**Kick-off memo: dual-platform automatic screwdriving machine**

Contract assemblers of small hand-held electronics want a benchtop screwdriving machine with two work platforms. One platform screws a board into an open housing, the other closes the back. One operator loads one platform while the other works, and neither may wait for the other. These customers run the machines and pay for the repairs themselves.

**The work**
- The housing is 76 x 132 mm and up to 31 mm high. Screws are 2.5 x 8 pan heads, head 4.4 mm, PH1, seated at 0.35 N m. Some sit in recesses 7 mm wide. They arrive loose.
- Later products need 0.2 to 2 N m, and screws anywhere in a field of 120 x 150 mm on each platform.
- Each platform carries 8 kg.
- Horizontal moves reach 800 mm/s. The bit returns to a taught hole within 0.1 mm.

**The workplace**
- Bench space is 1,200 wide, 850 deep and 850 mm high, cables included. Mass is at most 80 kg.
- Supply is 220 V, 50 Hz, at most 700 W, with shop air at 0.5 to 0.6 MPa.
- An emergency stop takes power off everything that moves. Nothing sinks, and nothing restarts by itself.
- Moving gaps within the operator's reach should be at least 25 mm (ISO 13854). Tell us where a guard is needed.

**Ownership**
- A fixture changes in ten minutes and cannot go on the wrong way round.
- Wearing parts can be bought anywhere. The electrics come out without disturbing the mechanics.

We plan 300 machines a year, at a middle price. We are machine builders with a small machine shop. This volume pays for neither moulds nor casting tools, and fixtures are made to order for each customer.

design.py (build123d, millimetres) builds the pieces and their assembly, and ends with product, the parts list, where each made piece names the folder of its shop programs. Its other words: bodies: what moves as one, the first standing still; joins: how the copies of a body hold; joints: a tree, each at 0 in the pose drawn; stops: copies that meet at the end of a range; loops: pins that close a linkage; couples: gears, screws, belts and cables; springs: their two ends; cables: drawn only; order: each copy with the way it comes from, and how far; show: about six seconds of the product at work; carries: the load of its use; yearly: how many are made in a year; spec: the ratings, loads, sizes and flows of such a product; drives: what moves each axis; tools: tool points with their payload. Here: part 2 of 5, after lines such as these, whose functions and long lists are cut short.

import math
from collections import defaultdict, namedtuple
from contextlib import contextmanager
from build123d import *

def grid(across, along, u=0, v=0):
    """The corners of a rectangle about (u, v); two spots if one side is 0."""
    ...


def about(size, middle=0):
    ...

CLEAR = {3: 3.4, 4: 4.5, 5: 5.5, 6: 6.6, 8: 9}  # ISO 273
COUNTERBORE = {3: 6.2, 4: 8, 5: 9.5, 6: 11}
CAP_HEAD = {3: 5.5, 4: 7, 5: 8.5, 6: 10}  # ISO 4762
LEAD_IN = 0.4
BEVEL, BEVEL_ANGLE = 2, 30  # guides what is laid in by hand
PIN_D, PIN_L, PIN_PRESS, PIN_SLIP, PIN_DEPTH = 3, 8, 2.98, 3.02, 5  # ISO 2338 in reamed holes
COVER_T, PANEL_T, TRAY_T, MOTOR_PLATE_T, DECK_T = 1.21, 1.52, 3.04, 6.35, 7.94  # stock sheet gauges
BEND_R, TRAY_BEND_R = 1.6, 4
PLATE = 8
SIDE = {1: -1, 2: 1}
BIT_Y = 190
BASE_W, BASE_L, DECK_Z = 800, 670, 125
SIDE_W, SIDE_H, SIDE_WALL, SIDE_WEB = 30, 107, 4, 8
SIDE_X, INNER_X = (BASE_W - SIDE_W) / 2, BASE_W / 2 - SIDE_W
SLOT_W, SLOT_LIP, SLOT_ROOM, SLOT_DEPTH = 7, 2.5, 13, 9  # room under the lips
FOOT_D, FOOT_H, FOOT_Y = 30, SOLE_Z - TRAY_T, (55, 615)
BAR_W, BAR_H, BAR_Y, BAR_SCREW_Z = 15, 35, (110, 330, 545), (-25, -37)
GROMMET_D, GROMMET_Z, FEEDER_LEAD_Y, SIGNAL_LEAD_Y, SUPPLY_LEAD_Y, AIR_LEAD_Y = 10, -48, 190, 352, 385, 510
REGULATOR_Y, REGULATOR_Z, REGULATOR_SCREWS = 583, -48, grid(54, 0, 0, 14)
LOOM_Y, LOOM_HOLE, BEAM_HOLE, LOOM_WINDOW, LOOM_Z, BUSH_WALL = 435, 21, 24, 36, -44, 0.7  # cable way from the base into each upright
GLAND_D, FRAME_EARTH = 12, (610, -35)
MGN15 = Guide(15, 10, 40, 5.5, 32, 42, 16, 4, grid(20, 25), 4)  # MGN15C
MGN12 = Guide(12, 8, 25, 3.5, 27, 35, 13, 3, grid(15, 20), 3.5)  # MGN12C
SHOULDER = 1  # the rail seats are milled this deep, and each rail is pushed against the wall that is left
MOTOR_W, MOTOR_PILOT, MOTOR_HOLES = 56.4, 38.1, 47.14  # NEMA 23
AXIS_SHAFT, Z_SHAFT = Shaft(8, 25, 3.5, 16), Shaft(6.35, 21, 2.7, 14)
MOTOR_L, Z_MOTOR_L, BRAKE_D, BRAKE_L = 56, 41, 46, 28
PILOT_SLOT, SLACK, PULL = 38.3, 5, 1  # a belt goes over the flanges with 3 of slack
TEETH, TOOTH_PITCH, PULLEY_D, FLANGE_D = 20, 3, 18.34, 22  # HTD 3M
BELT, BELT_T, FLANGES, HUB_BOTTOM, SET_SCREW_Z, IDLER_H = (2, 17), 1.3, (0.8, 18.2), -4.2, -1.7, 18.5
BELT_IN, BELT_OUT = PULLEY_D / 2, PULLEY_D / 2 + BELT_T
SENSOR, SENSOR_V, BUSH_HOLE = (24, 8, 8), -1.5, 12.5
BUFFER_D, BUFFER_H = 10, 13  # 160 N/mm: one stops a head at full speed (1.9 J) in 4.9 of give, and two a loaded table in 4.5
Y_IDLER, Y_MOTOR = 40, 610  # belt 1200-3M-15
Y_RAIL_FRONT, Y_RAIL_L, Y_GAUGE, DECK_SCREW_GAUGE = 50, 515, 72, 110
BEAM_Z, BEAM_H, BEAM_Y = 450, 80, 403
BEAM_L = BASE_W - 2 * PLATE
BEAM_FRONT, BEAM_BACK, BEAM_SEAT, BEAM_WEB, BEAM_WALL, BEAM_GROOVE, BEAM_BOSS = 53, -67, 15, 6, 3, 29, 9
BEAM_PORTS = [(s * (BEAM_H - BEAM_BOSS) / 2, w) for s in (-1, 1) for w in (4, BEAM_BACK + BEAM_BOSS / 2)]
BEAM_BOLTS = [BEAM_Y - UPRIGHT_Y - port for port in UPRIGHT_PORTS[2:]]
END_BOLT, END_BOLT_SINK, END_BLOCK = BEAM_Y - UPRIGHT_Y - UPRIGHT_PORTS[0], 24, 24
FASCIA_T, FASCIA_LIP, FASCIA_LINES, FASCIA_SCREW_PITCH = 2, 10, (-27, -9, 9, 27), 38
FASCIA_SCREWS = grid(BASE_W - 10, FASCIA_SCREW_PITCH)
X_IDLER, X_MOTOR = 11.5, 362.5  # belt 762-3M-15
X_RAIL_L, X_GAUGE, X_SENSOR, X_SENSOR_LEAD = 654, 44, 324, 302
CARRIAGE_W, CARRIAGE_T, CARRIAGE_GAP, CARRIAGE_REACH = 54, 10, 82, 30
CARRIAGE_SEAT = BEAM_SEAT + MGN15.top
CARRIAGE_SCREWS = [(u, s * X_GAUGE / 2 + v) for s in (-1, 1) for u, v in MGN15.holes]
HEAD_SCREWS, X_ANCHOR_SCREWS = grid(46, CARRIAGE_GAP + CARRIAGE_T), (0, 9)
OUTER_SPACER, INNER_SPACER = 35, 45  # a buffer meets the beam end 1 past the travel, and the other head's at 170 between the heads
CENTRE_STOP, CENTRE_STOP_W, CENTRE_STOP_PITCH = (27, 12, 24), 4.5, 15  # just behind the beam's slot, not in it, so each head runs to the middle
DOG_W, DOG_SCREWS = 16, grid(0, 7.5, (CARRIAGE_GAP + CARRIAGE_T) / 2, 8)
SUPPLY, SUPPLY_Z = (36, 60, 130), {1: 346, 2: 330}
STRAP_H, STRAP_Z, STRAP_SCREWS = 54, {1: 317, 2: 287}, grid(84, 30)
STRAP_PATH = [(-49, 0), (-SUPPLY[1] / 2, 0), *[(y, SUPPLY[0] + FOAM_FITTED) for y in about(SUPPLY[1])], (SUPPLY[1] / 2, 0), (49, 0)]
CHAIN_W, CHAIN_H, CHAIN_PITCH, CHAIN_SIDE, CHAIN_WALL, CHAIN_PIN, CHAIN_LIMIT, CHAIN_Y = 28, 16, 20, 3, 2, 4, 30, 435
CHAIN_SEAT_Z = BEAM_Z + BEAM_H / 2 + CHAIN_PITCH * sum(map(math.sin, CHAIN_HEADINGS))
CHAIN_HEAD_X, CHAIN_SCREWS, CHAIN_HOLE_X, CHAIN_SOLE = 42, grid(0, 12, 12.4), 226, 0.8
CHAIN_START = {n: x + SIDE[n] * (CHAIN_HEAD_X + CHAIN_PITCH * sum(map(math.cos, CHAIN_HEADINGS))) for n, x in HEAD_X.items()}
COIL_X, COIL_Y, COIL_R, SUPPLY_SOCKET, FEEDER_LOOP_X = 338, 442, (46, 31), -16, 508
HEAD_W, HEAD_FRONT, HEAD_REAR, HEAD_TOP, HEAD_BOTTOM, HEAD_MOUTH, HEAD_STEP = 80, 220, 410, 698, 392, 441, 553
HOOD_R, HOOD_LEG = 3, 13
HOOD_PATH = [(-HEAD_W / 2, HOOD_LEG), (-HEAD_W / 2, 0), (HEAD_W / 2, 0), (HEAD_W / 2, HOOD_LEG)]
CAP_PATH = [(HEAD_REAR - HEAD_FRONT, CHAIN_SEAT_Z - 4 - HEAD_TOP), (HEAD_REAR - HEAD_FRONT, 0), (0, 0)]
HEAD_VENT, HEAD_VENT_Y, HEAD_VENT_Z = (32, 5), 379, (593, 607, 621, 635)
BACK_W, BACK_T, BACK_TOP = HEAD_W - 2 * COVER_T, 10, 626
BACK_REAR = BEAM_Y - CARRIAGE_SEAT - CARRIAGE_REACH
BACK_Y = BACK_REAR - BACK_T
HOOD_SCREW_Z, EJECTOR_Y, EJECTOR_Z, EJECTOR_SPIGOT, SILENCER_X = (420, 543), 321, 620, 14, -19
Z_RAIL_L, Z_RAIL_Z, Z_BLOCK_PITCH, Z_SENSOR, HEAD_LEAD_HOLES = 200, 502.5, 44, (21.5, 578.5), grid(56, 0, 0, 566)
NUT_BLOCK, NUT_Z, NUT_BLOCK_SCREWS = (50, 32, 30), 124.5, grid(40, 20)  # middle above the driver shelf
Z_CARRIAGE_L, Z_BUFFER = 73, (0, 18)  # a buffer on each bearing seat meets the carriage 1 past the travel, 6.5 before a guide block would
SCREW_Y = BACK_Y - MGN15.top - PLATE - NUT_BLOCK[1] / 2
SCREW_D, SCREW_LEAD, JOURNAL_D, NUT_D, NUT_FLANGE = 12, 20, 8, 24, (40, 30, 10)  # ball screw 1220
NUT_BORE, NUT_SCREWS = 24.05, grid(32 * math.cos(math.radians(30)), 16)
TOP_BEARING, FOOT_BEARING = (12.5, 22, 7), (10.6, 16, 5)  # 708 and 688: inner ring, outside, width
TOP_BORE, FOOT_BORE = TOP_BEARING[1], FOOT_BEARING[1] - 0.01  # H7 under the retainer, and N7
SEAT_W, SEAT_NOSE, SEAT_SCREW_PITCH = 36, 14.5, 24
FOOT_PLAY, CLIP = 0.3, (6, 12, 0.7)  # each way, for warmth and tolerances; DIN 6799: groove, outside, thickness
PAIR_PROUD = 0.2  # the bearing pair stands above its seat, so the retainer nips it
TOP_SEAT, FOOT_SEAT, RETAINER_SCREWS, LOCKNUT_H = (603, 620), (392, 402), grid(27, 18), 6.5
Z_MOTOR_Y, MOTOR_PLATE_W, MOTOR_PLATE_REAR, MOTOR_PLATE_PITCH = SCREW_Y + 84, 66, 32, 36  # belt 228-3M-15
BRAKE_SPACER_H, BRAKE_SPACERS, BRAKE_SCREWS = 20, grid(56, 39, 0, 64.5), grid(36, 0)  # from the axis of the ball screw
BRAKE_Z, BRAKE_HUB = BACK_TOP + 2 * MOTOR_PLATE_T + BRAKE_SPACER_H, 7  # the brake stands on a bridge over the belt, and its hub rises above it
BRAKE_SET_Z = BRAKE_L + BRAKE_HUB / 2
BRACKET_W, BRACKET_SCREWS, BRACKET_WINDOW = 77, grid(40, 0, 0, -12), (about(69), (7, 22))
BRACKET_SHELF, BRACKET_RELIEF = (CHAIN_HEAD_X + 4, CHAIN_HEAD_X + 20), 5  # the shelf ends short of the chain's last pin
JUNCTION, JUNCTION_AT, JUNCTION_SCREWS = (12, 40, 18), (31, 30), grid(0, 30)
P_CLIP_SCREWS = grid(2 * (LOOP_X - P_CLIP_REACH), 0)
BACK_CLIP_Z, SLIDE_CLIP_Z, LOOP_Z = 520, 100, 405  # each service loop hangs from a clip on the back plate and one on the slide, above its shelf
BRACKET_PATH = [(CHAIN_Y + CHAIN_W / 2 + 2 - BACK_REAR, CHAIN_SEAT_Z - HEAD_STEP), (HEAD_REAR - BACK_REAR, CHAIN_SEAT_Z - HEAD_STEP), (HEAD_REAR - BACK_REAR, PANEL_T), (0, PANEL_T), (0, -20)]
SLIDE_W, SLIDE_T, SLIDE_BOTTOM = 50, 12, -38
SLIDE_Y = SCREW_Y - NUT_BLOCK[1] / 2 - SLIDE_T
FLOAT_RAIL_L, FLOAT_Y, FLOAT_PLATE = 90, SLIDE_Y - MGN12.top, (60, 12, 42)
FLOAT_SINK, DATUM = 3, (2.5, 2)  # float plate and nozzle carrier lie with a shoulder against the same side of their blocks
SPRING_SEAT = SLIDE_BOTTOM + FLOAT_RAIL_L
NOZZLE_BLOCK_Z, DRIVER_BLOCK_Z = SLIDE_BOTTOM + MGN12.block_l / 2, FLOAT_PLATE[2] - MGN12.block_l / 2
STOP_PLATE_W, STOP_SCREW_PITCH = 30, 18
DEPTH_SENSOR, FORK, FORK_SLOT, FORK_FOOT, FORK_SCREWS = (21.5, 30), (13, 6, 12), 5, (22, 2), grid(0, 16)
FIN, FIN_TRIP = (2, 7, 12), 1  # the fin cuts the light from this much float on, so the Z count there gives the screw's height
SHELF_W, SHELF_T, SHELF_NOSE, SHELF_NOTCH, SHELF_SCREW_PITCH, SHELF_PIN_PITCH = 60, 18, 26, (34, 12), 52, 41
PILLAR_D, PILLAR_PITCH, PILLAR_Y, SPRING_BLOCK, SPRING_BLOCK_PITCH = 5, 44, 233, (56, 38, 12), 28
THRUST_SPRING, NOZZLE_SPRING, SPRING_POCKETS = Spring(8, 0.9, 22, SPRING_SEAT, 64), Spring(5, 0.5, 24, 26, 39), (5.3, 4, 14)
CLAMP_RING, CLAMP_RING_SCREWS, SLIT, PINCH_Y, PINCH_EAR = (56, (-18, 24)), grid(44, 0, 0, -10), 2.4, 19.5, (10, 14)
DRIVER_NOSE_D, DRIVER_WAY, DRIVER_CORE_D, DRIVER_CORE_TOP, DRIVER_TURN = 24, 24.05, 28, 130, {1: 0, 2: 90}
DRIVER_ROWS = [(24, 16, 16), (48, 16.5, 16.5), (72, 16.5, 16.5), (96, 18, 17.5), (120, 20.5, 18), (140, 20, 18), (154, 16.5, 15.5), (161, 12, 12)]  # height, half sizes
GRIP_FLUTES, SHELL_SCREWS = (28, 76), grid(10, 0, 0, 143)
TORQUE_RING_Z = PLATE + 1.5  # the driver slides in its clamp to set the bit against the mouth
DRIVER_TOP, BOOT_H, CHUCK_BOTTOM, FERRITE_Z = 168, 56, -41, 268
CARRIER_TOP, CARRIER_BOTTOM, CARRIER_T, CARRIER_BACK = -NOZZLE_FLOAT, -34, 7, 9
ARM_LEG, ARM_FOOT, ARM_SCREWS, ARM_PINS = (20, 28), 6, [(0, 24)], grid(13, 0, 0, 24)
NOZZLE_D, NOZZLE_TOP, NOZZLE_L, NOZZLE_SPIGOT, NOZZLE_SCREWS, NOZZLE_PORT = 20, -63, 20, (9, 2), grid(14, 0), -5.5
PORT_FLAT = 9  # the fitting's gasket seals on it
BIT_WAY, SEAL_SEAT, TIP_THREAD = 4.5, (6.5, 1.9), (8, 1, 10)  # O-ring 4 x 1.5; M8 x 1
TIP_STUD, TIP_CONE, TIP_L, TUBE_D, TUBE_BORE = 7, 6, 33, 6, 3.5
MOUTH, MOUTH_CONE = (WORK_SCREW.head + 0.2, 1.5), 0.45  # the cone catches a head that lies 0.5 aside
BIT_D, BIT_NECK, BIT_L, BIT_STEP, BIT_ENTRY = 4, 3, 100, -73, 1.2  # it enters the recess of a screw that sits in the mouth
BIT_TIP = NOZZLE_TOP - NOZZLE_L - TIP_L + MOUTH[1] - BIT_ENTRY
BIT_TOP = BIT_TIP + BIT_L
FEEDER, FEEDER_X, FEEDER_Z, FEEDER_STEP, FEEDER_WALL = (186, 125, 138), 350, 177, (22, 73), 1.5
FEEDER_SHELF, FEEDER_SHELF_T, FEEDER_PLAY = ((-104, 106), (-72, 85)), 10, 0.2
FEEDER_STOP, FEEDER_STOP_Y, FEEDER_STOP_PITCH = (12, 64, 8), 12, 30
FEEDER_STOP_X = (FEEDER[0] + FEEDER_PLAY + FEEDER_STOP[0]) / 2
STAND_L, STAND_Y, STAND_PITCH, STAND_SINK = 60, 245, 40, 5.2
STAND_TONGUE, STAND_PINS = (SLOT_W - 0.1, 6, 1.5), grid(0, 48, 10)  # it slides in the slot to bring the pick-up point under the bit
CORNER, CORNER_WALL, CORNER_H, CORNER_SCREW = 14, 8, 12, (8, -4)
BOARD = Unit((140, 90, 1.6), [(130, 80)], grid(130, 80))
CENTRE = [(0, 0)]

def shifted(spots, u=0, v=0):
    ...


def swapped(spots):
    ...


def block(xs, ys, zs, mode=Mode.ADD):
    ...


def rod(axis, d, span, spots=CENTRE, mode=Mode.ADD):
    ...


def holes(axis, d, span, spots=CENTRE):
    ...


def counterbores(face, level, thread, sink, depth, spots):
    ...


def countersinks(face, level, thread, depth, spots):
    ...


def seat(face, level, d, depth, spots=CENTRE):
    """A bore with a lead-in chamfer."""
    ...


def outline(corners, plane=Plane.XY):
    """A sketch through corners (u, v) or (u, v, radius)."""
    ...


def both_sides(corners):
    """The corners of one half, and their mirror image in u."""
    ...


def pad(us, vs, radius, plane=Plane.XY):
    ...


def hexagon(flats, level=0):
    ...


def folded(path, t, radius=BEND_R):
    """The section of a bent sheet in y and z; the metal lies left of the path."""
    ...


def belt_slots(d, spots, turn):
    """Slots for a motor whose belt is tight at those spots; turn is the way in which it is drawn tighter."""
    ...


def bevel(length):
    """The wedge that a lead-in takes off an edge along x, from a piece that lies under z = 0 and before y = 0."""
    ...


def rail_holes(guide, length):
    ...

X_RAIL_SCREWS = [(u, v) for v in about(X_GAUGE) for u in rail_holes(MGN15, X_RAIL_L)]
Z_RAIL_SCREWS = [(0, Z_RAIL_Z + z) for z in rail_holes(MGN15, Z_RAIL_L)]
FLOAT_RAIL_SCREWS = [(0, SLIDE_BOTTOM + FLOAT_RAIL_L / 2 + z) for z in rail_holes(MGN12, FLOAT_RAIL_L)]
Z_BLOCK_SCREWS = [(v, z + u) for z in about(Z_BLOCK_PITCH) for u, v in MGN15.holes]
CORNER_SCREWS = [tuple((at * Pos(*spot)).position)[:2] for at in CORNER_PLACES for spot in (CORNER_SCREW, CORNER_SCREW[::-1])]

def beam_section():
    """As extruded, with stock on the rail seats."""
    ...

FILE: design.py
def make_beam():
    """Lies with its rail seats up (+z); +y is the top in the machine."""
    seat_wall, web = (BEAM_SEAT - BEAM_WEB, BEAM_SEAT), (-BEAM_WEB, 0)
    roof, sole = (BEAM_H / 2 - BEAM_WALL, BEAM_H / 2), (-BEAM_H / 2, BEAM_WALL - BEAM_H / 2)
    bolts = [(x, w) for x in about(2 * SIDE_X) for w in BEAM_BOLTS]
    motors = [(grid(MOTOR_HOLES, MOTOR_HOLES, s * X_MOTOR), 90 - 90 * s) for s in (-1, 1)]
    with BuildPart() as part:
        extrude(beam_section(), BEAM_L / 2, both=True)
        block(about(BEAM_L), about(X_GAUGE + MGN15.rail_w), (BEAM_SEAT, BEAM_SEAT + SHOULDER), Mode.SUBTRACT)
        with BuildSketch(Plane.XY.offset(-BEAM_WEB)):
            with Locations(grid(BEAM_L, 0)):
                SlotCenterToCenter(BEAM_L - 2 * (X_MOTOR - SLACK), PILOT_SLOT)
            for motor in motors:
                belt_slots(CLEAR[4], *motor)
        extrude(amount=BEAM_WEB + BEAM_SEAT, mode=Mode.SUBTRACT)
        with BuildSketch():
            for motor in motors:
                belt_slots(CAP_HEAD[4] + 0.4, *motor)
        extrude(amount=BEAM_SEAT, mode=Mode.SUBTRACT)
        holes("z", 3, seat_wall, X_RAIL_SCREWS)
        holes("y", 4, (BEAM_H / 2 - 12, BEAM_H / 2), grid(0, CENTRE_STOP_PITCH, 0, CENTRE_STOP_W))
        holes("z", 5, web, grid(2 * X_IDLER, 0))
        holes("z", 3, web, grid(2 * X_SENSOR, 0, 0, SENSOR_V))
        holes("z", BUSH_HOLE, web, grid(2 * X_SENSOR_LEAD, 0, 0, SENSOR_V))
        for s in (-1, 1):
            holes("x", 4, (s * BEAM_L / 2, s * (BEAM_L / 2 - 12)), BEAM_PORTS)
        holes("y", 3, roof, [(x + SIDE[n] * u, BEAM_Y - CHAIN_Y + v) for n, x in CHAIN_START.items() for u, v in CHAIN_SCREWS])
        holes("y", CLEAR[6], sole, bolts)
        holes("y", COUNTERBORE[6], roof, bolts)
        holes("y", BEAM_HOLE, sole, grid(2 * (SIDE_X - 7), 0, 0, BEAM_Y - LOOM_Y))
        holes("y", BEAM_HOLE, roof, grid(2 * CHAIN_HOLE_X, 0, 0, BEAM_Y - CHAIN_Y))
    return part.part


def make_beam_end():
    """The right-hand end, from its outer face; turned over, it is the left one."""
    h, front, lip = BEAM_H / 2, BEAM_FRONT - FASCIA_T, BEAM_FRONT - FASCIA_LIP - 0.5
    with BuildPart() as part:
        extrude(outline(both_sides([(h, BEAM_BACK, 2), (h, lip), (h - 3.5, lip), (h - 3.5, front)]), Plane.YZ), -END_BLOCK)
        block((-END_BLOCK, -PLATE), about(BEAM_H), (BEAM_BACK, BEAM_SEAT + SHOULDER + 0.5), Mode.SUBTRACT)
        countersinks("+x", 0, 4, PLATE, BEAM_PORTS)
        for face, level in (("+y", h), ("-y", -h)):
            counterbores(face, level, 6, END_BOLT_SINK, h, [(SIDE_X - BASE_W / 2, END_BOLT)])
        holes("z", 3, (front - 9, front), shifted(FASCIA_SCREWS[2:], -BASE_W / 2))
    return part.part


def fascia_section():
    h = BEAM_H / 2
    with BuildSketch(Plane.YZ) as section:
        add(outline(both_sides([(h - BEAM_WALL, -FASCIA_T), (h - BEAM_WALL, -FASCIA_LIP, 0.5), (h, -FASCIA_LIP, 0.5), (h, 0, 3)])))
        with Locations([(v, 0) for v in FASCIA_LINES]):
            Rectangle(1, 0.6, mode=Mode.SUBTRACT)
    return section.sketch


def make_beam_fascia():
    with BuildPart() as part:
        extrude(fascia_section(), BASE_W / 2, both=True)
        holes("z", CLEAR[3], (-FASCIA_T, 0), FASCIA_SCREWS)
    return part.part


def make_x_carriage():
    """Its two arms reach round the fascia to the head."""
    gap, top = CARRIAGE_GAP / 2, CARRIAGE_GAP / 2 + CARRIAGE_T
    with BuildPart() as part:
        extrude(outline(both_sides([(top, 0), (top, CARRIAGE_REACH), (gap, CARRIAGE_REACH), (gap, CARRIAGE_T)]), Plane.YZ), CARRIAGE_W / 2, both=True)
        counterbores("+z", CARRIAGE_T, 3, 3.5, CARRIAGE_T, CARRIAGE_SCREWS)
        holes("z", 4, (CARRIAGE_REACH - 14, CARRIAGE_REACH), HEAD_SCREWS)
        for s in (-1, 1):
            edge = (s * CARRIAGE_W / 2, s * (CARRIAGE_W / 2 - 12))
            holes("x", 3, edge, [(v, CARRIAGE_T / 2) for v in X_ANCHOR_SCREWS])
            holes("x", 4, edge, [(-X_GAUGE / 2, CARRIAGE_T / 2)] + DOG_SCREWS)
    return part.part


def make_stop_dog():
    """On the carriage's outer side; it reaches back over the beam to the centre stop."""
    with BuildPart() as part:
        block(about(DOG_W), (CARRIAGE_GAP / 2, CARRIAGE_GAP / 2 + CARRIAGE_T), (-CARRIAGE_SEAT, CARRIAGE_REACH - 1))
        holes("x", CLEAR[4], about(DOG_W), DOG_SCREWS)
    return part.part


def make_centre_stop():
    """Stands on the beam (+y), with a buffer toward each head."""
    length, height, depth = CENTRE_STOP
    with BuildPart() as part:
        block(about(length), (0, height), about(depth))
        countersinks("+y", height, 4, height, grid(0, CENTRE_STOP_PITCH))
        for s in (-1, 1):
            holes("x", 4, (s * length / 2, s * (length / 2 - 10)), [(height / 2, 0)])
    return part.part


def make_supply_strap():
    with BuildPart() as part:
        extrude(folded(STRAP_PATH, PANEL_T), STRAP_H / 2, both=True)
        holes("z", CLEAR[3], (0, PANEL_T), swapped(STRAP_SCREWS))
    return part.part


# ================================================================ heads
def make_z_back_plate():
    """From the middle of its front face at the height of the beam."""
    through = (0, BACK_T)
    level = lambda spots: shifted(spots, 0, -BEAM_Z)
    with BuildPart() as part:
        block(about(BACK_W), through, (HEAD_BOTTOM - BEAM_Z, BACK_TOP - BEAM_Z))
        holes("y", CLEAR[4], through, HEAD_SCREWS)
        holes("y", 3, through, level(Z_RAIL_SCREWS + [Z_SENSOR] + shifted(BRACKET_SCREWS, 0, HEAD_STEP) + shifted(P_CLIP_SCREWS, 0, BACK_CLIP_Z)))
        holes("y", 10, through, level(HEAD_LEAD_HOLES))
        for span in (TOP_SEAT, FOOT_SEAT):
            countersinks("+y", BACK_T, 4, BACK_T, level(grid(SEAT_SCREW_PITCH, 0, 0, sum(span) / 2)))
        holes("z", 4, (BACK_TOP - BEAM_Z - 14, BACK_TOP - BEAM_Z), grid(MOTOR_PLATE_PITCH, 0, 0, BACK_T / 2))
        holes("x", 3, (BACK_W / 2 - 10, BACK_W / 2), level([(BACK_T / 2, z) for z in HOOD_SCREW_Z]))
        holes("x", 3, (-BACK_W / 2, 10 - BACK_W / 2), level([(BACK_T / 2, z) for z in (*HOOD_SCREW_Z, EJECTOR_Z)]))
    return part.part


def bearing_seat(span, bearing, bore, depth, retained):
    """From the mouth of the bearing bore, which ends on a shoulder for the outer ring."""
    height, rear = span[1] - span[0], BACK_Y - SCREW_Y
    with BuildPart() as part:
        extrude(outline(both_sides([(SEAT_W / 2, -SEAT_NOSE, 3), (SEAT_W / 2, rear)])), -height)
        seat("+z", 0, bore, depth)
        holes("z", bearing[1] - 3, (-height, 0))
        holes("y", 4, (rear - 14, rear), grid(SEAT_SCREW_PITCH, 0, 0, -height / 2))
        holes("z", 4, (-height, 0), [Z_BUFFER])
        if retained:
            holes("z", 3, (-10, 0), RETAINER_SCREWS)
    return part.part


def make_top_bearing_seat():
    return bearing_seat(TOP_SEAT, TOP_BEARING, TOP_BORE, 2 * TOP_BEARING[2] - PAIR_PROUD, retained=True)


def make_foot_bearing_seat():
    return bearing_seat(FOOT_SEAT, FOOT_BEARING, FOOT_BORE, FOOT_BEARING[2], retained=False)


def make_bearing_retainer():
    with BuildPart() as part:
        with BuildSketch():
            RectangleRounded(SEAT_W, 2 * SEAT_NOSE, 3)
        extrude(amount=PANEL_T)
        holes("z", TOP_BEARING[1] - 3, (0, PANEL_T))
        holes("z", CLEAR[3], (0, PANEL_T), RETAINER_SCREWS)
    return part.part


def make_z_motor_plate():
    with BuildPart() as part:
        with BuildSketch():
            add(pad(about(MOTOR_PLATE_W), (BACK_Y - Z_MOTOR_Y, MOTOR_PLATE_REAR), 3))
        extrude(amount=MOTOR_PLATE_T)
        with BuildSketch():
            belt_slots(PILOT_SLOT, CENTRE, 90)
            belt_slots(CLEAR[4], grid(MOTOR_HOLES, MOTOR_HOLES), 90)
        extrude(amount=MOTOR_PLATE_T, mode=Mode.SUBTRACT)
        holes("z", CLEAR[4], (0, MOTOR_PLATE_T), grid(MOTOR_PLATE_PITCH, 0, 0, BACK_Y + BACK_T / 2 - Z_MOTOR_Y))
        holes("z", 4, (0, MOTOR_PLATE_T), shifted(BRAKE_SPACERS, 0, SCREW_Y - Z_MOTOR_Y))
    return part.part


def make_brake_bridge():
    """From the axis of the ball screw. Two of the motor's screws are reached through it."""
    through = (0, MOTOR_PLATE_T)
    with BuildPart() as part:
        extrude(pad(about(MOTOR_PLATE_W), (-BRAKE_D / 2 - 1, Z_MOTOR_Y - SCREW_Y + 5), 3), MOTOR_PLATE_T)
        holes("z", 10, through)
        holes("z", CLEAR[3], through, BRAKE_SCREWS)
        holes("z", CLEAR[4], through, BRAKE_SPACERS)
        holes("z", COUNTERBORE[4], through, grid(MOTOR_HOLES, 0, 0, Z_MOTOR_Y - SCREW_Y - MOTOR_HOLES / 2))
    return part.part


def make_z_carriage():
    w, h = MGN15.block_w / 2 + 1, Z_CARRIAGE_L / 2
    ear_w, ear_h = NUT_BLOCK[0] / 2, NUT_BLOCK[2] / 2
    with BuildPart() as part:
        extrude(outline(both_sides([(w, -h, 2), (w, -ear_h, 5), (ear_w, -ear_h, 2), (ear_w, ear_h, 2), (w, ear_h, 5), (w, h, 2)])), PLATE)
        counterbores("+z", PLATE, 3, 3.5, PLATE, Z_BLOCK_SCREWS)
        holes("z", 4, (0, PLATE), NUT_BLOCK_SCREWS)
    return part.part


def make_nut_block():
    top = NUT_BLOCK[2] / 2
    with BuildPart() as part:
        Box(*NUT_BLOCK)
        seat("+z", top, NUT_BORE, NUT_BLOCK[2])
        holes("z", 4, (top - 14, top), NUT_SCREWS)
        holes("y", CLEAR[4], about(NUT_BLOCK[1]), NUT_BLOCK_SCREWS)
    return part.part


def make_z_slide():
    """Lies with its rail face up, at z = 0; y is the height above the driver shelf."""
    through = (-SLIDE_T, 0)
    with BuildPart() as part:
        extrude(outline(both_sides([(STOP_PLATE_W / 2, SLIDE_BOTTOM), (SLIDE_W / 2, -SHELF_T), (SLIDE_W / 2, NUT_Z + NUT_BLOCK[2] / 2, 2)])), -SLIDE_T)
        holes("z", CLEAR[4], through, shifted(NUT_BLOCK_SCREWS, 0, NUT_Z))
        holes("z", 3, through, FLOAT_RAIL_SCREWS + shifted(FORK_SCREWS, *DEPTH_SENSOR) + shifted(P_CLIP_SCREWS, 0, SLIDE_CLIP_Z))
        countersinks("-z", -SLIDE_T, 4, SLIDE_T, grid(SPRING_BLOCK_PITCH, 0, 0, SPRING_SEAT + SPRING_BLOCK[2] / 2))
        holes("y", 3, (SLIDE_BOTTOM, SLIDE_BOTTOM + 10), grid(STOP_SCREW_PITCH, 0, 0, -SLIDE_T / 2))
    return part.part


def make_float_stop():
    with BuildPart() as part:
        extrude(pad(about(STOP_PLATE_W), (-MGN12.top - SLIDE_T / 2 + DATUM[1] + 1, SLIDE_T / 2), 2), PANEL_T)
        holes("z", CLEAR[3], (0, PANEL_T), grid(STOP_SCREW_PITCH, 0))
    return part.part


def make_spring_block():
    width, reach, t = SPRING_BLOCK
    with BuildPart() as part:
        extrude(outline(both_sides([(width / 2, -reach, 4), (width / 2, 0)])), t)
        holes("z", 4, (0, t), grid(PILLAR_PITCH, 0, 0, PILLAR_Y - SLIDE_Y))
        holes("y", 4, (-12, 0), grid(SPRING_BLOCK_PITCH, 0, 0, t / 2))
    return part.part


def datum_shoulder(span):
    side = -MGN12.block_w / 2
    block((side - DATUM[0], side), (0, DATUM[1]), span)


def make_float_plate():
    width, t, height = FLOAT_PLATE
    fin_top = DEPTH_SENSOR[1] - FIN_TRIP
    with BuildPart() as part:
        block(about(width), (-t, 0), (0, height))
        datum_shoulder((0, height))
        block(about(FIN[0], DEPTH_SENSOR[0]), (0, FIN[1]), (fin_top - FIN[2], fin_top))
        counterbores("-y", -t, 3, FLOAT_SINK, t, shifted(swapped(MGN12.holes), 0, DRIVER_BLOCK_Z))
        holes("z", 4, (0, 12), grid(SHELF_SCREW_PITCH, 0, 0, -t / 2))
        holes("z", PIN_PRESS, (0, PIN_DEPTH), grid(SHELF_PIN_PITCH, 0, 0, -t / 2))
        holes("z", SPRING_POCKETS[0], (0, SPRING_POCKETS[2]), [(0, -PLATE / 2)])
    return part.part


def make_driver_shelf():
    rear, notch = FLOAT_Y - BIT_Y, SHELF_NOTCH[0] / 2
    through = (-SHELF_T, 0)
    with BuildPart() as part:
        extrude(outline(both_sides([(SHELF_W / 2, -SHELF_NOSE, 6), (SHELF_W / 2, rear, 2), (notch, rear), (notch, rear - SHELF_NOTCH[1], 4.5)])), -SHELF_T)
        seat("+z", 0, DRIVER_WAY, SHELF_T)
        holes("z", 4, (-12, 0), CLAMP_RING_SCREWS)
        holes("z", PILLAR_D + 0.5, through, grid(PILLAR_PITCH, 0, 0, PILLAR_Y - BIT_Y))
        holes("z", CLEAR[4], through, grid(SHELF_SCREW_PITCH, 0, 0, rear - FLOAT_PLATE[1] / 2))
        holes("z", PIN_SLIP, (-PIN_DEPTH, 0), grid(SHELF_PIN_PITCH, 0, 0, rear - FLOAT_PLATE[1] / 2))
    return part.part


def make_driver_clamp():
    w, (front, rear) = CLAMP_RING[0] / 2, CLAMP_RING[1]
    ear, shoulder = PINCH_EAR
    with BuildPart() as part:
        extrude(outline(both_sides([(w, front, 8), (w, shoulder, 3), (ear, shoulder, 2), (ear, rear, 1)])), PLATE)
        holes("z", DRIVER_NOSE_D, (0, PLATE))
        block(about(SLIT), (0, rear), (0, PLATE), Mode.SUBTRACT)
        holes("z", CLEAR[4], (0, PLATE), CLAMP_RING_SCREWS)
        holes("x", CLEAR[3], (0, ear), [(PINCH_Y, PLATE / 2)])
        holes("x", 3, (-ear, 0), [(PINCH_Y, PLATE / 2)])
    return part.part


def make_nozzle_carrier():
    """From its underside, at the face on the guide block."""
    w, neck, front, height = MGN12.block_w / 2 + DATUM[0], NOZZLE_D / 2, BIT_Y + ARM_LEG[0] - 2 - FLOAT_Y, CARRIER_TOP - CARRIER_BOTTOM
    with BuildPart() as part:
        extrude(outline(both_sides([(neck, front), (w, -CARRIER_BACK), (w, 0)])), CARRIER_T)
        block(about(2 * w), (-CARRIER_BACK, 0), (0, height))
        datum_shoulder((0, height))
        holes("y", CLEAR[3], (-CARRIER_BACK, 0), shifted(swapped(MGN12.holes), 0, NOZZLE_BLOCK_Z - CARRIER_BOTTOM)[2:])
        countersinks("+z", CARRIER_T, 4, CARRIER_T, shifted(ARM_SCREWS, 0, BIT_Y - FLOAT_Y))
        holes("z", PIN_SLIP, (0, CARRIER_T), shifted(ARM_PINS, 0, BIT_Y - FLOAT_Y))
        holes("z", SPRING_POCKETS[0], (height - SPRING_POCKETS[1], height), [(0, -PLATE / 2)])
    return part.part


def make_nozzle_arm():
    height = CARRIER_BOTTOM - NOZZLE_TOP
    with BuildPart() as part:
        with BuildSketch():
            Circle(NOZZLE_D / 2)
            Rectangle(NOZZLE_D, ARM_LEG[1], align=(Align.CENTER, Align.MIN))
        extrude(amount=ARM_FOOT)
        block(about(NOZZLE_D), ARM_LEG, (0, height))
        holes("z", NOZZLE_SPIGOT[0] + 0.1, (0, NOZZLE_SPIGOT[1]))
        holes("z", BIT_WAY, (0, ARM_FOOT))
        holes("z", CLEAR[3], (0, ARM_FOOT), NOZZLE_SCREWS)
        holes("z", 4, (height - 13, height), ARM_SCREWS)
        holes("z", PIN_PRESS, (height - PIN_DEPTH, height), ARM_PINS)
    return part.part


NOZZLE_PROFILE = [(NOZZLE_SPIGOT[0] / 2 - 0.3, NOZZLE_SPIGOT[1]), (NOZZLE_SPIGOT[0] / 2, NOZZLE_SPIGOT[1] - 0.3), (NOZZLE_SPIGOT[0] / 2, 0),
                  (NOZZLE_D / 2 - 0.5, 0), (NOZZLE_D / 2, -0.5), (NOZZLE_D / 2, 0.5 - NOZZLE_L), (NOZZLE_D / 2 - 0.5, -NOZZLE_L)]
TIP_PROFILE = [(TIP_THREAD[0] / 2 - 0.7, TIP_STUD), (TIP_THREAD[0] / 2, TIP_STUD - 0.7), (TIP_THREAD[0] / 2, 0), (NOZZLE_D / 2 - 1, 0),
               (NOZZLE_D / 2 - 1, -TIP_CONE / 2), (NOZZLE_D / 2 - 4, -TIP_CONE), (TUBE_D / 2 + 1, -TIP_CONE), (TUBE_D / 2, -TIP_CONE - 2), (TUBE_D / 2, -TIP_L)]
TIP_BORE = [(MOUTH[0] / 2 + MOUTH_CONE, -TIP_L), (MOUTH[0] / 2, MOUTH_CONE - TIP_L), (MOUTH[0] / 2, MOUTH[1] - TIP_L), (TUBE_BORE / 2, MOUTH[1] - TIP_L),
            (TUBE_BORE / 2, -0.3 * (BIT_WAY - TUBE_BORE)), (BIT_WAY / 2, 0), (BIT_WAY / 2, TIP_STUD)]  # the drill's point leads the bit into the tube
TIP_RELIEF = (6.6, 2)

def make_nozzle_body():
    top = NOZZLE_SPIGOT[1]
    with BuildPart() as part:
        revolve(outline([(0, top), *NOZZLE_PROFILE, (0, -NOZZLE_L)], Plane.XZ))
        holes("z", BIT_WAY, (-NOZZLE_L, top))
        holes("z", SEAL_SEAT[0], (top - SEAL_SEAT[1], top))
        holes("z", TIP_THREAD[0], (-NOZZLE_L, TIP_THREAD[2] - NOZZLE_L))
        holes("z", 3, (-7, 0), NOZZLE_SCREWS)
        block(about(NOZZLE_D), (PORT_FLAT, NOZZLE_D), (2 * NOZZLE_PORT, 0), Mode.SUBTRACT)
        holes("y", 5, (PORT_FLAT - 5, PORT_FLAT), [(0, NOZZLE_PORT)])  # M5 vacuum port
        holes("y", 4.2, (0, NOZZLE_D / 2), [(0, NOZZLE_PORT)])
    return part.part


def make_nozzle_tip():
    with BuildPart() as part:
        with BuildSketch(Plane.XZ):
            add(outline(TIP_PROFILE + TIP_BORE))
            with Locations((TIP_RELIEF[0] / 2, 0)):
                RectangleRounded(3, TIP_RELIEF[1], 0.5, align=(Align.MIN, Align.MIN), mode=Mode.SUBTRACT)
        revolve()
    return part.part


def coil_spring(spring):
    with BuildPart() as part:
        rod("z", spring.outer, (0, spring.fitted))
        holes("z", spring.outer - 2 * spring.wire, (0, spring.fitted))
    return part.part


def make_thrust_spring():
    return coil_spring(THRUST_SPRING)


def make_nozzle_spring():
    return coil_spring(NOZZLE_SPRING)


def make_hood_front():
    """Lies on its face; x runs down from the cap."""
    with BuildPart() as part:
        extrude(folded(HOOD_PATH, COVER_T, HOOD_R), HEAD_TOP - COVER_T - HEAD_MOUTH)
    return part.part


def make_hood_side():
    """From the top front corner of the head."""
    rear, waist, step, bottom = HEAD_REAR - HEAD_FRONT - COVER_T, BACK_REAR - HEAD_FRONT, HEAD_STEP - HEAD_TOP, HEAD_BOTTOM - HEAD_TOP
    local = lambda spots: shifted(spots, -HEAD_FRONT, -HEAD_TOP)
    with BuildPart() as part:
        with BuildSketch():
            add(outline([(HOOD_LEG, -COVER_T), (HOOD_LEG, bottom, 2), (waist, bottom, 2), (waist, step, 3), (rear, step, 3), (rear, -COVER_T, BEND_R)]))
            with Locations(local([(HEAD_VENT_Y, z) for z in HEAD_VENT_Z])):
                SlotOverall(*HEAD_VENT, mode=Mode.SUBTRACT)
        extrude(amount=COVER_T)
        holes("z", CLEAR[3], (0, COVER_T), local([(BACK_Y + BACK_T / 2, z) for z in HOOD_SCREW_Z]))
    return part.part


def make_hood_port_side():
    with BuildPart() as part:
        add(make_hood_side())
        holes("z", CLEAR[3], (0, COVER_T), [(BACK_Y + BACK_T / 2 - HEAD_FRONT, EJECTOR_Z - HEAD_TOP)])
        holes("z", EJECTOR_SPIGOT + 0.5, (0, COVER_T), [(EJECTOR_Y - HEAD_FRONT, EJECTOR_Z - HEAD_TOP)])
    return part.part


def make_hood_cap():
    with BuildPart() as part:
        extrude(folded(CAP_PATH, COVER_T), HEAD_W / 2, both=True)
        fillet(part.edges().filter_by(Axis.Z).group_by(Axis.Y)[0], HOOD_R + COVER_T)
    return part.part


def chain_bracket():
    """Closes the right-hand motor bay from below; its outer wing carries the moving end of the drag chain."""
    wall, top, (inner, outer) = HEAD_REAR - BACK_REAR, CHAIN_SEAT_Z - HEAD_STEP, BRACKET_SHELF
    depth = (0, BRACKET_PATH[0][0])
    with BuildPart() as part:
        extrude(Pos(-BRACKET_W / 2, 0) * folded(BRACKET_PATH, PANEL_T), BRACKET_W / 2 + outer)
        block((-BRACKET_W / 2, inner), depth, (top - BRACKET_RELIEF, top), Mode.SUBTRACT)
        block((BRACKET_W / 2, outer), depth, (BRACKET_PATH[-1][1], 2 * BRACKET_RELIEF), Mode.SUBTRACT)
        holes("y", CLEAR[3], (0, PANEL_T), BRACKET_SCREWS)
        window = pad(*BRACKET_WINDOW, 4, Plane.XZ.offset(-wall))
        extrude(window, -PANEL_T, mode=Mode.SUBTRACT)
        holes("z", CLEAR[3], (top - PANEL_T, top), shifted(CHAIN_SCREWS, CHAIN_HEAD_X, CHAIN_Y - BACK_REAR))
        holes("z", CLEAR[3], (0, PANEL_T), [spot for x in about(2 * JUNCTION_AT[0]) for spot in shifted(JUNCTION_SCREWS, x, JUNCTION_AT[1])])
    return part.part


def make_right_chain_bracket():
    return chain_bracket()


def make_left_chain_bracket():
    with BuildPart() as part:
        mirror(chain_bracket(), Plane.YZ)
    return part.part


# ================================================================ feeder stands
def feeder_shelf():
    with BuildPart() as part:
        extrude(pad(*FEEDER_SHELF, 4), -FEEDER_SHELF_T)
        counterbores("+z", 0, 5, STAND_SINK, FEEDER_SHELF_T, grid(0, STAND_PITCH, FEEDER_X - SIDE_X, STAND_Y - BIT_Y))
        holes("z", PIN_SLIP, (-FEEDER_SHELF_T, PIN_DEPTH - FEEDER_SHELF_T), shifted(STAND_PINS, FEEDER_X - SIDE_X, STAND_Y - BIT_Y))
        holes("z", CLEAR[3] + 0.4, (-FEEDER_SHELF_T, 0), CORNER_SCREWS)  # wide, to set the corners to the case with a feeler
        holes("z", 3, (-FEEDER_SHELF_T, 0), grid(0, FEEDER_STOP_PITCH, FEEDER_STOP_X, FEEDER_STOP_Y))
    return part.part


def make_left_feeder_shelf():
    return feeder_shelf()


def make_right_feeder_shelf():
    with BuildPart() as part:
        mirror(feeder_shelf(), Plane.YZ)
    return part.part


def make_feeder_stand():
    height = FEEDER_Z - FEEDER_SHELF_T - DECK_Z
    with BuildPart() as part:
        block(about(SIDE_W), about(STAND_L), (0, height))
        for y in about(STAND_L - STAND_TONGUE[1]):
            block(about(STAND_TONGUE[0]), about(STAND_TONGUE[1], y), (-STAND_TONGUE[2], 0))
        holes("z", CLEAR[5], (0, height), grid(0, STAND_PITCH))
        holes("z", PIN_PRESS, (height - PIN_DEPTH, height), STAND_PINS)
    return part.part


def make_feeder_stop():
    with BuildPart() as part:
        with BuildSketch():
            RectangleRounded(*FEEDER_STOP[:2], 1)
        extrude(amount=FEEDER_STOP[2])
        counterbores("+z", FEEDER_STOP[2], 3, 4, FEEDER_STOP[2], grid(0, FEEDER_STOP_PITCH))
    return part.part


def make_feeder_corner():
    with BuildPart() as part:
        with BuildSketch():
            add(pad((-CORNER_WALL, CORNER), (-CORNER_WALL, CORNER), 2))
            Rectangle(CORNER, CORNER, align=Align.MIN, mode=Mode.SUBTRACT)
            Circle(2 * BEVEL, mode=Mode.SUBTRACT)  # relief for the feeder's edge
        extrude(amount=CORNER_H)
        with Locations(Pos(CORNER / 2, 0, CORNER_H), Pos(0, CORNER / 2, CORNER_H) * Rot(0, 0, -90)):
            add(bevel(CORNER), mode=Mode.SUBTRACT)
        holes("z", 3, (0, 8), [CORNER_SCREW, CORNER_SCREW[::-1]])
    return part.part


def make_interface_board():
    with BuildPart() as part:
        with BuildSketch():
            Rectangle(*BOARD.size[:2])
        extrude(amount=BOARD.size[2])
        holes("z", 3.2, (0, BOARD.size[2]), BOARD.screws)
    return part.part


# ================================================================ bought: guides and drives
def rail_section(guide, play=0):
    w, top = guide.rail_w / 2 + play, guide.rail_h + play
    race = guide.rail_h - 2.6
    return outline(both_sides([(w, 0), (w, race - 1.2), (w - 1.2, race), (w, race + 1.2), (w, top)]), Plane.YZ)


def guide_rail(guide, length):
    spots = [(u, 0) for u in rail_holes(guide, length)]
    with BuildPart() as part:
        extrude(rail_section(guide), length / 2, both=True)
        counterbores("+z", guide.rail_h, 3, guide.rail_h - guide.seat, guide.rail_h, spots)
    return part.part


def guide_block(guide):
    with BuildPart() as part:
        extrude(pad(about(guide.block_w), (guide.skirt, guide.top), 0.8, Plane.YZ), guide.block_l / 2, both=True)
        extrude(rail_section(guide, 0.03), guide.block_l / 2, both=True, mode=Mode.SUBTRACT)
        holes("z", 3, (guide.top - guide.thread, guide.top), guide.holes)
    return part.part


def make_x_rail():
    return guide_rail(MGN15, X_RAIL_L)


def make_y_rail():
    return guide_rail(MGN12, Y_RAIL_L)


def make_z_rail():
    return guide_rail(MGN15, Z_RAIL_L)


def make_float_rail():
    return guide_rail(MGN12, FLOAT_RAIL_L)


def make_guide_block_15():
    return guide_block(MGN15)


def make_guide_block_12():
    return guide_block(MGN12)


def stator(shaft, length):
    """From the middle of the flange; the shaft points to +z."""
    with BuildPart() as part:
        with BuildSketch() as stack:
            Rectangle(MOTOR_W, MOTOR_W)
            chamfer(stack.vertices(), 8)
        extrude(amount=-length)
        extrude(pad(about(MOTOR_W), about(MOTOR_W), 4), -8)
        rod("z", MOTOR_PILOT, (0, 1.6))
        holes("z", 31, (8 - length, -8))
        holes("z", shaft.d + 0.05, (3 - length, 1.6))
        holes("z", 4, (-8, 0), grid(MOTOR_HOLES, MOTOR_HOLES))
    return part.part


def rotor(shaft, length):
    with BuildPart() as part:
        rod("z", shaft.d, (3.1 - length, shaft.length))
        chamfer(part.edges().sort_by(Axis.Z)[-1], LEAD_IN)
        rod("z", 30.4, (8.1 - length, -8.1))
        block((shaft.flat, shaft.d), about(shaft.d), (2, shaft.length), Mode.SUBTRACT)
    return part.part


def make_axis_motor():
    return stator(AXIS_SHAFT, MOTOR_L)


def make_axis_rotor():
    return rotor(AXIS_SHAFT, MOTOR_L)


def make_z_motor():
    return stator(Z_SHAFT, Z_MOTOR_L)


def make_z_rotor():
    return rotor(Z_SHAFT, Z_MOTOR_L)


def make_brake():
    """From its underside."""
    with BuildPart() as part:
        rod("z", BRAKE_D, (0, BRAKE_L))
        holes("z", 37, (19, 24))
        holes("z", Z_SHAFT.hub + 0.4, (0, BRAKE_L))
        holes("z", 3, (0, 8), BRAKE_SCREWS)
    return part.part


def make_brake_hub():
    """With the friction disc inside the brake."""
    span = (1, BRAKE_L + BRAKE_HUB)
    with BuildPart() as part:
        rod("z", Z_SHAFT.hub, span)
        rod("z", 36, (19.3, 23.7))
        holes("z", Z_SHAFT.d, span)
        for axis in "xy":
            holes(axis, 3, (0, Z_SHAFT.hub / 2), [(0, BRAKE_SET_Z)])
    return part.part


def toothed_wheel():
    with BuildPart() as part:
        with BuildSketch(Plane.XY.offset(FLANGES[0])):
            Circle(PULLEY_D / 2)
            with PolarLocations(PULLEY_D / 2 - 0.3, TEETH, 180 / TEETH):
                Circle(0.9, mode=Mode.SUBTRACT)
        extrude(amount=FLANGES[1] - FLANGES[0])
        rod("z", FLANGE_D, (FLANGES[0], FLANGES[0] + 1))
        rod("z", FLANGE_D, (FLANGES[1] - 1, FLANGES[1]))
    return part.part


def drive_pulley(shaft):
    with BuildPart() as part:
        add(toothed_wheel())
        rod("z", shaft.hub, (HUB_BOTTOM, FLANGES[0]))
        holes("z", shaft.d, (HUB_BOTTOM, FLANGES[1]))
        for axis in "xy":
            holes(axis, 3, (0, shaft.hub / 2), [(0, SET_SCREW_Z)])
    return part.part


def make_axis_pulley():
    return drive_pulley(AXIS_SHAFT)


def make_z_pulley():
    return drive_pulley(Z_SHAFT)


def make_idler():
    with BuildPart() as part:
        add(toothed_wheel())
        holes("z", 7.1, FLANGES)
        for z in (4, 15):
            holes("z", 9.1, about(2.1, z))
    return part.part


def make_idler_bearings():
    with BuildPart() as part:
        rod("z", 7, (0, IDLER_H))
        rod("z", 11, (0, 0.5))  # shim under the sleeve
        for z in (4, 15):
            rod("z", 9, about(2, z))
        holes("z", 5.1, (0, IDLER_H))
    return part.part


def belt(span):
    """The back of a toothed belt round two equal wheels; its teeth are left out"""
    with BuildPart() as part:
        with BuildSketch(Plane.XY.offset(BELT[0])):
            SlotCenterToCenter(span, 2 * BELT_OUT)
            SlotCenterToCenter(span, 2 * BELT_IN, mode=Mode.SUBTRACT)
        extrude(amount=BELT[1] - BELT[0])
    return part.part


def make_x_belt():
    return belt(X_MOTOR - X_IDLER)


def make_y_belt():
    return belt(Y_MOTOR - Y_IDLER)


def make_z_belt():
    return belt(Z_MOTOR_Y - SCREW_Y)


def make_ball_screw():
    """From the top of its bearing pair. Its foot is free to slide in the lower bearing. The ball track is left out"""
    top = TOP_SEAT[1] + PAIR_PROUD
    shoulder, foot, end = -2 * TOP_BEARING[2], FOOT_SEAT[1] - top, BRAKE_Z + BRAKE_L + BRAKE_HUB - top
    groove = foot - FOOT_BEARING[2] - FOOT_PLAY - CLIP[2]
    with BuildPart() as part:
        rod("z", SCREW_D, (foot + 2, shoulder))
        rod("z", JOURNAL_D + 2, (foot + FOOT_PLAY, shoulder))
        rod("z", JOURNAL_D, (groove - 2, LOCKNUT_H + 0.5))
        rod("z", Z_SHAFT.d, (0, end))
        ends = part.edges().filter_by(GeomType.CIRCLE).sort_by(Axis.Z)
        chamfer([ends[0], ends[-1]], LEAD_IN)
        block((Z_SHAFT.flat, Z_SHAFT.d), about(Z_SHAFT.d), (LOCKNUT_H + 1.5, end), Mode.SUBTRACT)
        with Locations((0, 0, groove)):
            add(ring(*CLIP), mode=Mode.SUBTRACT)
    return part.part


def make_ball_nut():
    with BuildPart() as part:
        with BuildSketch():
            Circle(NUT_FLANGE[0] / 2)
            Rectangle(*NUT_FLANGE[:2], mode=Mode.INTERSECT)
        extrude(amount=NUT_FLANGE[2])
        rod("z", NUT_D, (-NUT_BLOCK[2], 0))
        holes("z", SCREW_D + 0.1, (-NUT_BLOCK[2], NUT_FLANGE[2]))
        holes("z", CLEAR[4], (0, NUT_FLANGE[2]), NUT_SCREWS)
    return part.part


def ring(inside, outside, width):
    with BuildPart() as part:
        rod("z", outside, (0, width))
        holes("z", inside, (0, width))
    return part.part


def make_top_bearing_inner():
    with BuildPart() as part:
        add(ring(JOURNAL_D, TOP_BEARING[0], TOP_BEARING[2]))
        with Locations((0, 0, 2)):
            add(ring(JOURNAL_D, 17, 3))  # the row of balls
    return part.part


def make_top_bearing_outer():
    with BuildPart() as part:
        add(ring(TOP_BEARING[0] + 1, *TOP_BEARING[1:]))
        holes("z", 17.06, about(3.06, TOP_BEARING[2] / 2))
    return part.part


def make_foot_bearing_inner():
    return ring(JOURNAL_D, FOOT_BEARING[0], FOOT_BEARING[2])


def make_foot_bearing_outer():
    return ring(FOOT_BEARING[0] + 0.4, *FOOT_BEARING[1:])


def make_e_clip():
    with BuildPart() as part:
        add(ring(*CLIP))
        block((0, CLIP[1]), about(5.26), (0, CLIP[2]), Mode.SUBTRACT)
    return part.part


def make_bearing_locknut():
    with BuildPart() as part:
        rod("z", 12, (0, 2))
        extrude(hexagon(12, 2), LOCKNUT_H - 2)
        holes("z", JOURNAL_D, (0, LOCKNUT_H))
    return part.part


def make_proximity_sensor():
    with BuildPart() as part:
        extrude(pad(about(SENSOR[0]), about(SENSOR[1] - 1), 1), SENSOR[2])
        holes("z", 3.2, (0, SENSOR[2]))
    return part.part


def make_depth_sensor():
    """A light barrier across the slot of a fork."""
    with BuildPart() as part:
        extrude(pad(about(FORK[0]), about(FORK_FOOT[0]), 2), FORK_FOOT[1])
        for s in (-1, 1):
            block((s * FORK_SLOT / 2, s * FORK[0] / 2), about(FORK[1]), (0, FORK[2]))
        holes("z", 3.2, (0, FORK_FOOT[1]), FORK_SCREWS)
    return part.part


def stud_mount(d, height, thread, stud):
    with BuildPart() as part:
        rod("z", d, (0, height))
        fillet(part.edges().sort_by(Axis.Z)[-1], 2)
        rod("z", thread, (-stud, 0))
    return part.part


def make_buffer():
    return stud_mount(BUFFER_D, BUFFER_H, 4, 6)


def spacer(thread, flats, height):
    with BuildPart() as part:
        extrude(hexagon(flats), height)
        rod("z", thread, (-thread - 2, 0))
        holes("z", thread, (height - 2 * thread, height))
    return part.part


def make_outer_spacer():
    return spacer(4, 7, OUTER_SPACER)


def make_inner_spacer():
    return spacer(4, 7, INNER_SPACER)


def make_brake_spacer():
    return spacer(4, 7, BRAKE_SPACER_H)


def make_foot():
    return stud_mount(FOOT_D, FOOT_H, 8, 14)


def make_spring_pillar():
    length = SHELF_T + SPRING_SEAT
    with BuildPart() as part:
        rod("z", 9, (0, 4))
        rod("z", PILLAR_D, (-length, 0))
        rod("z", 4, (-length - 8, 0))
        extrude(hexagon(3, 4), -2.5, mode=Mode.SUBTRACT)
    return part.part


def chain_cheeks(x, reach, pins):
    """A pair of round-ended cheeks about x: the inner ones carry the pins, the outer ones the eyes."""
    lap = CHAIN_W - CHAIN_SIDE
    outside, inside = (lap - 0.2, lap - CHAIN_SIDE) if pins else (CHAIN_W, lap + 0.2)
    with BuildPart() as part:
        rod("y", CHAIN_H, about(outside), [(x, 0)])
        block((x, x + reach), about(outside), about(CHAIN_H))
        block((x + math.copysign(CHAIN_H / 2 + 0.3, reach), x + reach), about(CHAIN_W), about(CHAIN_H))
        rod("y", CHAIN_PIN + 0.1 * (not pins), about(CHAIN_W), [(x, 0)], Mode.ADD if pins else Mode.SUBTRACT)
        block(about(2 * CHAIN_PITCH, x), about(lap - CHAIN_SIDE), about(CHAIN_H), Mode.SUBTRACT)
        block(about(CHAIN_H + 0.6, x), about(inside), about(CHAIN_H), Mode.SUBTRACT)
    return part.part


def make_chain_link():
    reach = CHAIN_PITCH - CHAIN_H / 2 - 0.3
    with BuildPart() as part:
        add(chain_cheeks(0, reach, pins=False))
        add(chain_cheeks(CHAIN_PITCH, -reach, pins=True))
        for z in about(CHAIN_H - CHAIN_WALL):
            block(about(8, CHAIN_PITCH / 2 + 2.3), about(CHAIN_W - 2 * CHAIN_SIDE), about(CHAIN_WALL, z))
    return part.part


def chain_end(way):
    with BuildPart() as part:
        add(chain_cheeks(0, way * 16.5, pins=way < 0))
        block((way * 8.3, way * 16.5), about(CHAIN_W), (-CHAIN_SOLE - CHAIN_H / 2, CHAIN_WALL - CHAIN_H / 2))
        holes("z", CLEAR[3], (-CHAIN_H, 0), [(way * x, y) for x, y in CHAIN_SCREWS])
    return part.part


def make_chain_fixed_end():
    return chain_end(-1)


def make_chain_moving_end():
    return chain_end(1)


# ================================================================ bought: screwdriver, from the top of its shelf
def driver_hull(inset=0):
    with BuildPart(mode=Mode.PRIVATE) as part:
        for z, a, b in DRIVER_ROWS:
            with BuildSketch(Plane.XY.offset(z)):
                Ellipse(a - inset, b - inset)
        loft()
    return part.part


def make_driver_shell():
    """Two halves with a seam between them, a fluted grip and two screws under the cap."""
    with BuildPart() as part:
        add(driver_hull())
        block(about(50), about(0.8), (0, DRIVER_TOP), Mode.SUBTRACT)
        add(driver_hull(0.5))
        with BuildSketch(Plane.XY.offset(GRIP_FLUTES[0])):
            for start in (54, 234):
                with PolarLocations(16.8, 5, start, 90):
                    Circle(1.2)
        extrude(amount=GRIP_FLUTES[1] - GRIP_FLUTES[0], mode=Mode.SUBTRACT)
        holes("y", 4, (-20, -14), SHELL_SCREWS)
        rod("z", 21, (DRIVER_ROWS[-1][0] - 2, DRIVER_TOP))
        holes("z", DRIVER_CORE_D, (0, DRIVER_CORE_TOP))
    return part.part


def make_driver_nose():
    """Clutch housing with the fluted torque ring."""
    with BuildPart() as part:
        with BuildSketch(Plane.XY.offset(TORQUE_RING_Z)):
            Circle(15)
            with PolarLocations(15.6, 16):
                Circle(1.5, mode=Mode.SUBTRACT)
        extrude(amount=DRIVER_ROWS[0][0] - TORQUE_RING_Z)
        revolve(outline([(0, TORQUE_RING_Z), (DRIVER_NOSE_D / 2, TORQUE_RING_Z), (DRIVER_NOSE_D / 2, -SHELF_T), (10, -SHELF_T - 2), (10, -31), (8, -33), (0, -33)], Plane.XZ))
        holes("z", 9.06, (-33, DRIVER_ROWS[0][0]))
        holes("z", 19, (-0.1, 18.1))
    return part.part


def make_driver_motor():
    with BuildPart() as part:
        rod("z", DRIVER_CORE_D, (DRIVER_ROWS[0][0], 62))  # planetary gear
        rod("z", DRIVER_CORE_D - 2, (62, DRIVER_CORE_TOP))
        holes("z", 9.06, (0, 41))
    return part.part


def make_driver_spindle():
    with BuildPart() as part:
        rod("z", 9, (CHUCK_BOTTOM, 40))
        rod("z", 18, (0, 18))  # cam clutch
        rod("z", 12, (CHUCK_BOTTOM, -33.5))
        holes("z", BIT_D, (CHUCK_BOTTOM, BIT_TOP))
        block((1, 3), about(BIT_D), (BIT_TOP - 5, BIT_TOP))  # drives the flat of the bit
        with Locations((-BIT_D / 2 - 0.6, 0, BIT_TOP - 10)):
            Sphere(1)
    return part.part


def make_driver_lever():
    with BuildPart() as part:
        extrude(outline([(-19, 130), (-23, 127), (-23.5, 105, 40), (-22.5, 68), (-20, 68), (-21, 105), (-21, 118), (-19, 118)], Plane.XZ), 6, both=True)
        add(driver_hull(), mode=Mode.SUBTRACT)
    return part.part


def make_driver_plug():
    with BuildPart() as part:
        revolve(outline([(0, 0), (8, 0), (8, 6), (6, 8), (0, 8)], Plane.XZ))
    return part.part


def make_driver_boot():
    with BuildPart() as part:
        revolve(outline([(0, 8), (5.5, 8), (4, BOOT_H), (0, BOOT_H)], Plane.XZ))
    return part.part


def make_ferrite():
    with BuildPart() as part:
        revolve(outline([(3, -13), (8.5, -13, 3), (8.5, 13, 3), (3, 13)], Plane.XZ))
    return part.part


def make_bit():
    with BuildPart() as part:
        revolve(outline([(0, BIT_TOP), (BIT_D / 2, BIT_TOP), (BIT_D / 2, BIT_STEP), (BIT_NECK / 2, BIT_STEP - 2), (BIT_NECK / 2, BIT_TIP + 2), (0.5, BIT_TIP), (0, BIT_TIP)], Plane.XZ))
        block((1, 3), about(BIT_D), (BIT_TOP - 5, BIT_TOP), Mode.SUBTRACT)
        with Locations((0, 0, BIT_TOP - 10)):
            Torus(BIT_D / 2 + 0.6, 1.02, mode=Mode.SUBTRACT)
        for x, y in grid(2.6, 2.6):
            block(about(2, x), about(2, y), (BIT_TIP, BIT_TIP + 3), Mode.SUBTRACT)
    return part.part


def make_nozzle_seal():
    with BuildPart() as part:
        Torus((BIT_D + 1.5) / 2, 0.75)
    return part.part


def make_driver_supply():
    with BuildPart() as part:
        Box(*SUPPLY)
        fillet(part.edges(), 4)
        rod("z", 15, (0, SUPPLY[2] / 2 + 14), [(0, SUPPLY_SOCKET)])
        rod("y", 5, (-SUPPLY[1] / 2 - 1, 0), [(0, 10)])  # lamp
    return part.part


# ================================================================ bought: air
def push_fitting(thread, stud, flats, height, bore):
    with BuildPart() as part:
        extrude(hexagon(flats), height / 2)
        rod("z", flats * 0.75, (0, height))
        rod("z", flats * 0.9, (height - 1.5, height))
        rod("z", thread, (-stud, 0))
        holes("z", bore, (-stud, height))
    return part.part


def make_nozzle_fitting():
    return push_fitting(5, 3.5, 8, 14, 2.5)


def make_deck_coupler():
    return push_fitting(8, 10, 14, 32, 4)


def make_vacuum_ejector():
    """From the port spigot, on the face against the hood."""
    with BuildPart() as part:
        extrude(pad((-10, 23), about(18), 2, Plane.YZ), -12)
        rod("y", 19, (-10, 8), [(SILENCER_X, 0)])
        rod("x", EJECTOR_SPIGOT, (0, 3))
        holes("x", CLEAR[3], (-12, 0), [(BACK_Y + BACK_T / 2 - EJECTOR_Y, 0)])
    return part.part


def make_ejector_silencer():
    with BuildPart() as part:
        extrude(hexagon(17), 5)
        holes("z", 11, (2, 5))
        rod("z", 6, (0, 4))
    return part.part


def make_filter_regulator():
    with BuildPart() as part:
        extrude(pad(about(66), (6, 22), 3, Plane.YZ), -2)
        extrude(pad((-42, -1), about(40), 5, Plane.XY.offset(-14)), 32)
        rod("z", 30, (-58, 46), [(-22, 0)])
        fillet(part.edges().sort_by(Axis.Z)[0], 10)
        rod("x", 30, (-54, -40), [(0, 2)])  # gauge
        rod("y", 14, (-30, 34), [(-22, 0)])  # push-in ports, 8 mm in
        holes("x", CLEAR[4], (-2, 0), REGULATOR_SCREWS)
    return part.part


def grommet(bore):
    """It lines both walls of the side profile, and grips the lead over its whole length."""
    r = GROMMET_D / 2
    with BuildPart() as part:
        revolve(outline([(bore / 2, 2), (r + 2, 2, 1), (r + 2, 0), (r, 0), (r, -SIDE_W), (r + 0.6, -SIDE_W), (r - 0.5, -SIDE_W - 2), (bore / 2, -SIDE_W - 2)], Plane.XZ))
    return part.part


def make_grommet():
    return grommet(4.6)


def make_hose_grommet():
    return grommet(6)


def snap_bush(hole, wall):
    r, bore = hole / 2, hole / 2 - BUSH_WALL
    with BuildPart() as part:
        revolve(outline([(bore, BUSH_WALL), (r + 0.8, BUSH_WALL), (r + 0.8, 0), (r, 0), (r, -wall), (r + 0.4, -wall), (r - 0.2, -wall - 1.5), (bore, -wall - 1.5)], Plane.XZ))
    return part.part


def make_loom_bush():
    return snap_bush(LOOM_HOLE, SLOT_DEPTH + SIDE_WEB)


def make_bar_bush():
    return snap_bush(LOOM_HOLE, BAR_W)


def make_wall_bush():
    return snap_bush(BUSH_HOLE, SIDE_WALL)


def make_cable_gland():
    with BuildPart() as part:
        extrude(hexagon(15), 3.5)
        revolve(outline([(0, -8), (GLAND_D / 2, -8), (GLAND_D / 2, 5.5), (8.4, 5.5), (8.4, 16), (GLAND_D / 2, 22), (0, 22)], Plane.XZ))
        holes("z", 5, (-8, 22))
    return part.part


def make_beam_bush():
    return snap_bush(BEAM_HOLE, BEAM_WALL)


def make_x_sensor_bush():
    return snap_bush(BUSH_HOLE, BEAM_WEB)


def make_y_sensor_bush():
    return snap_bush(BUSH_HOLE, DECK_T)
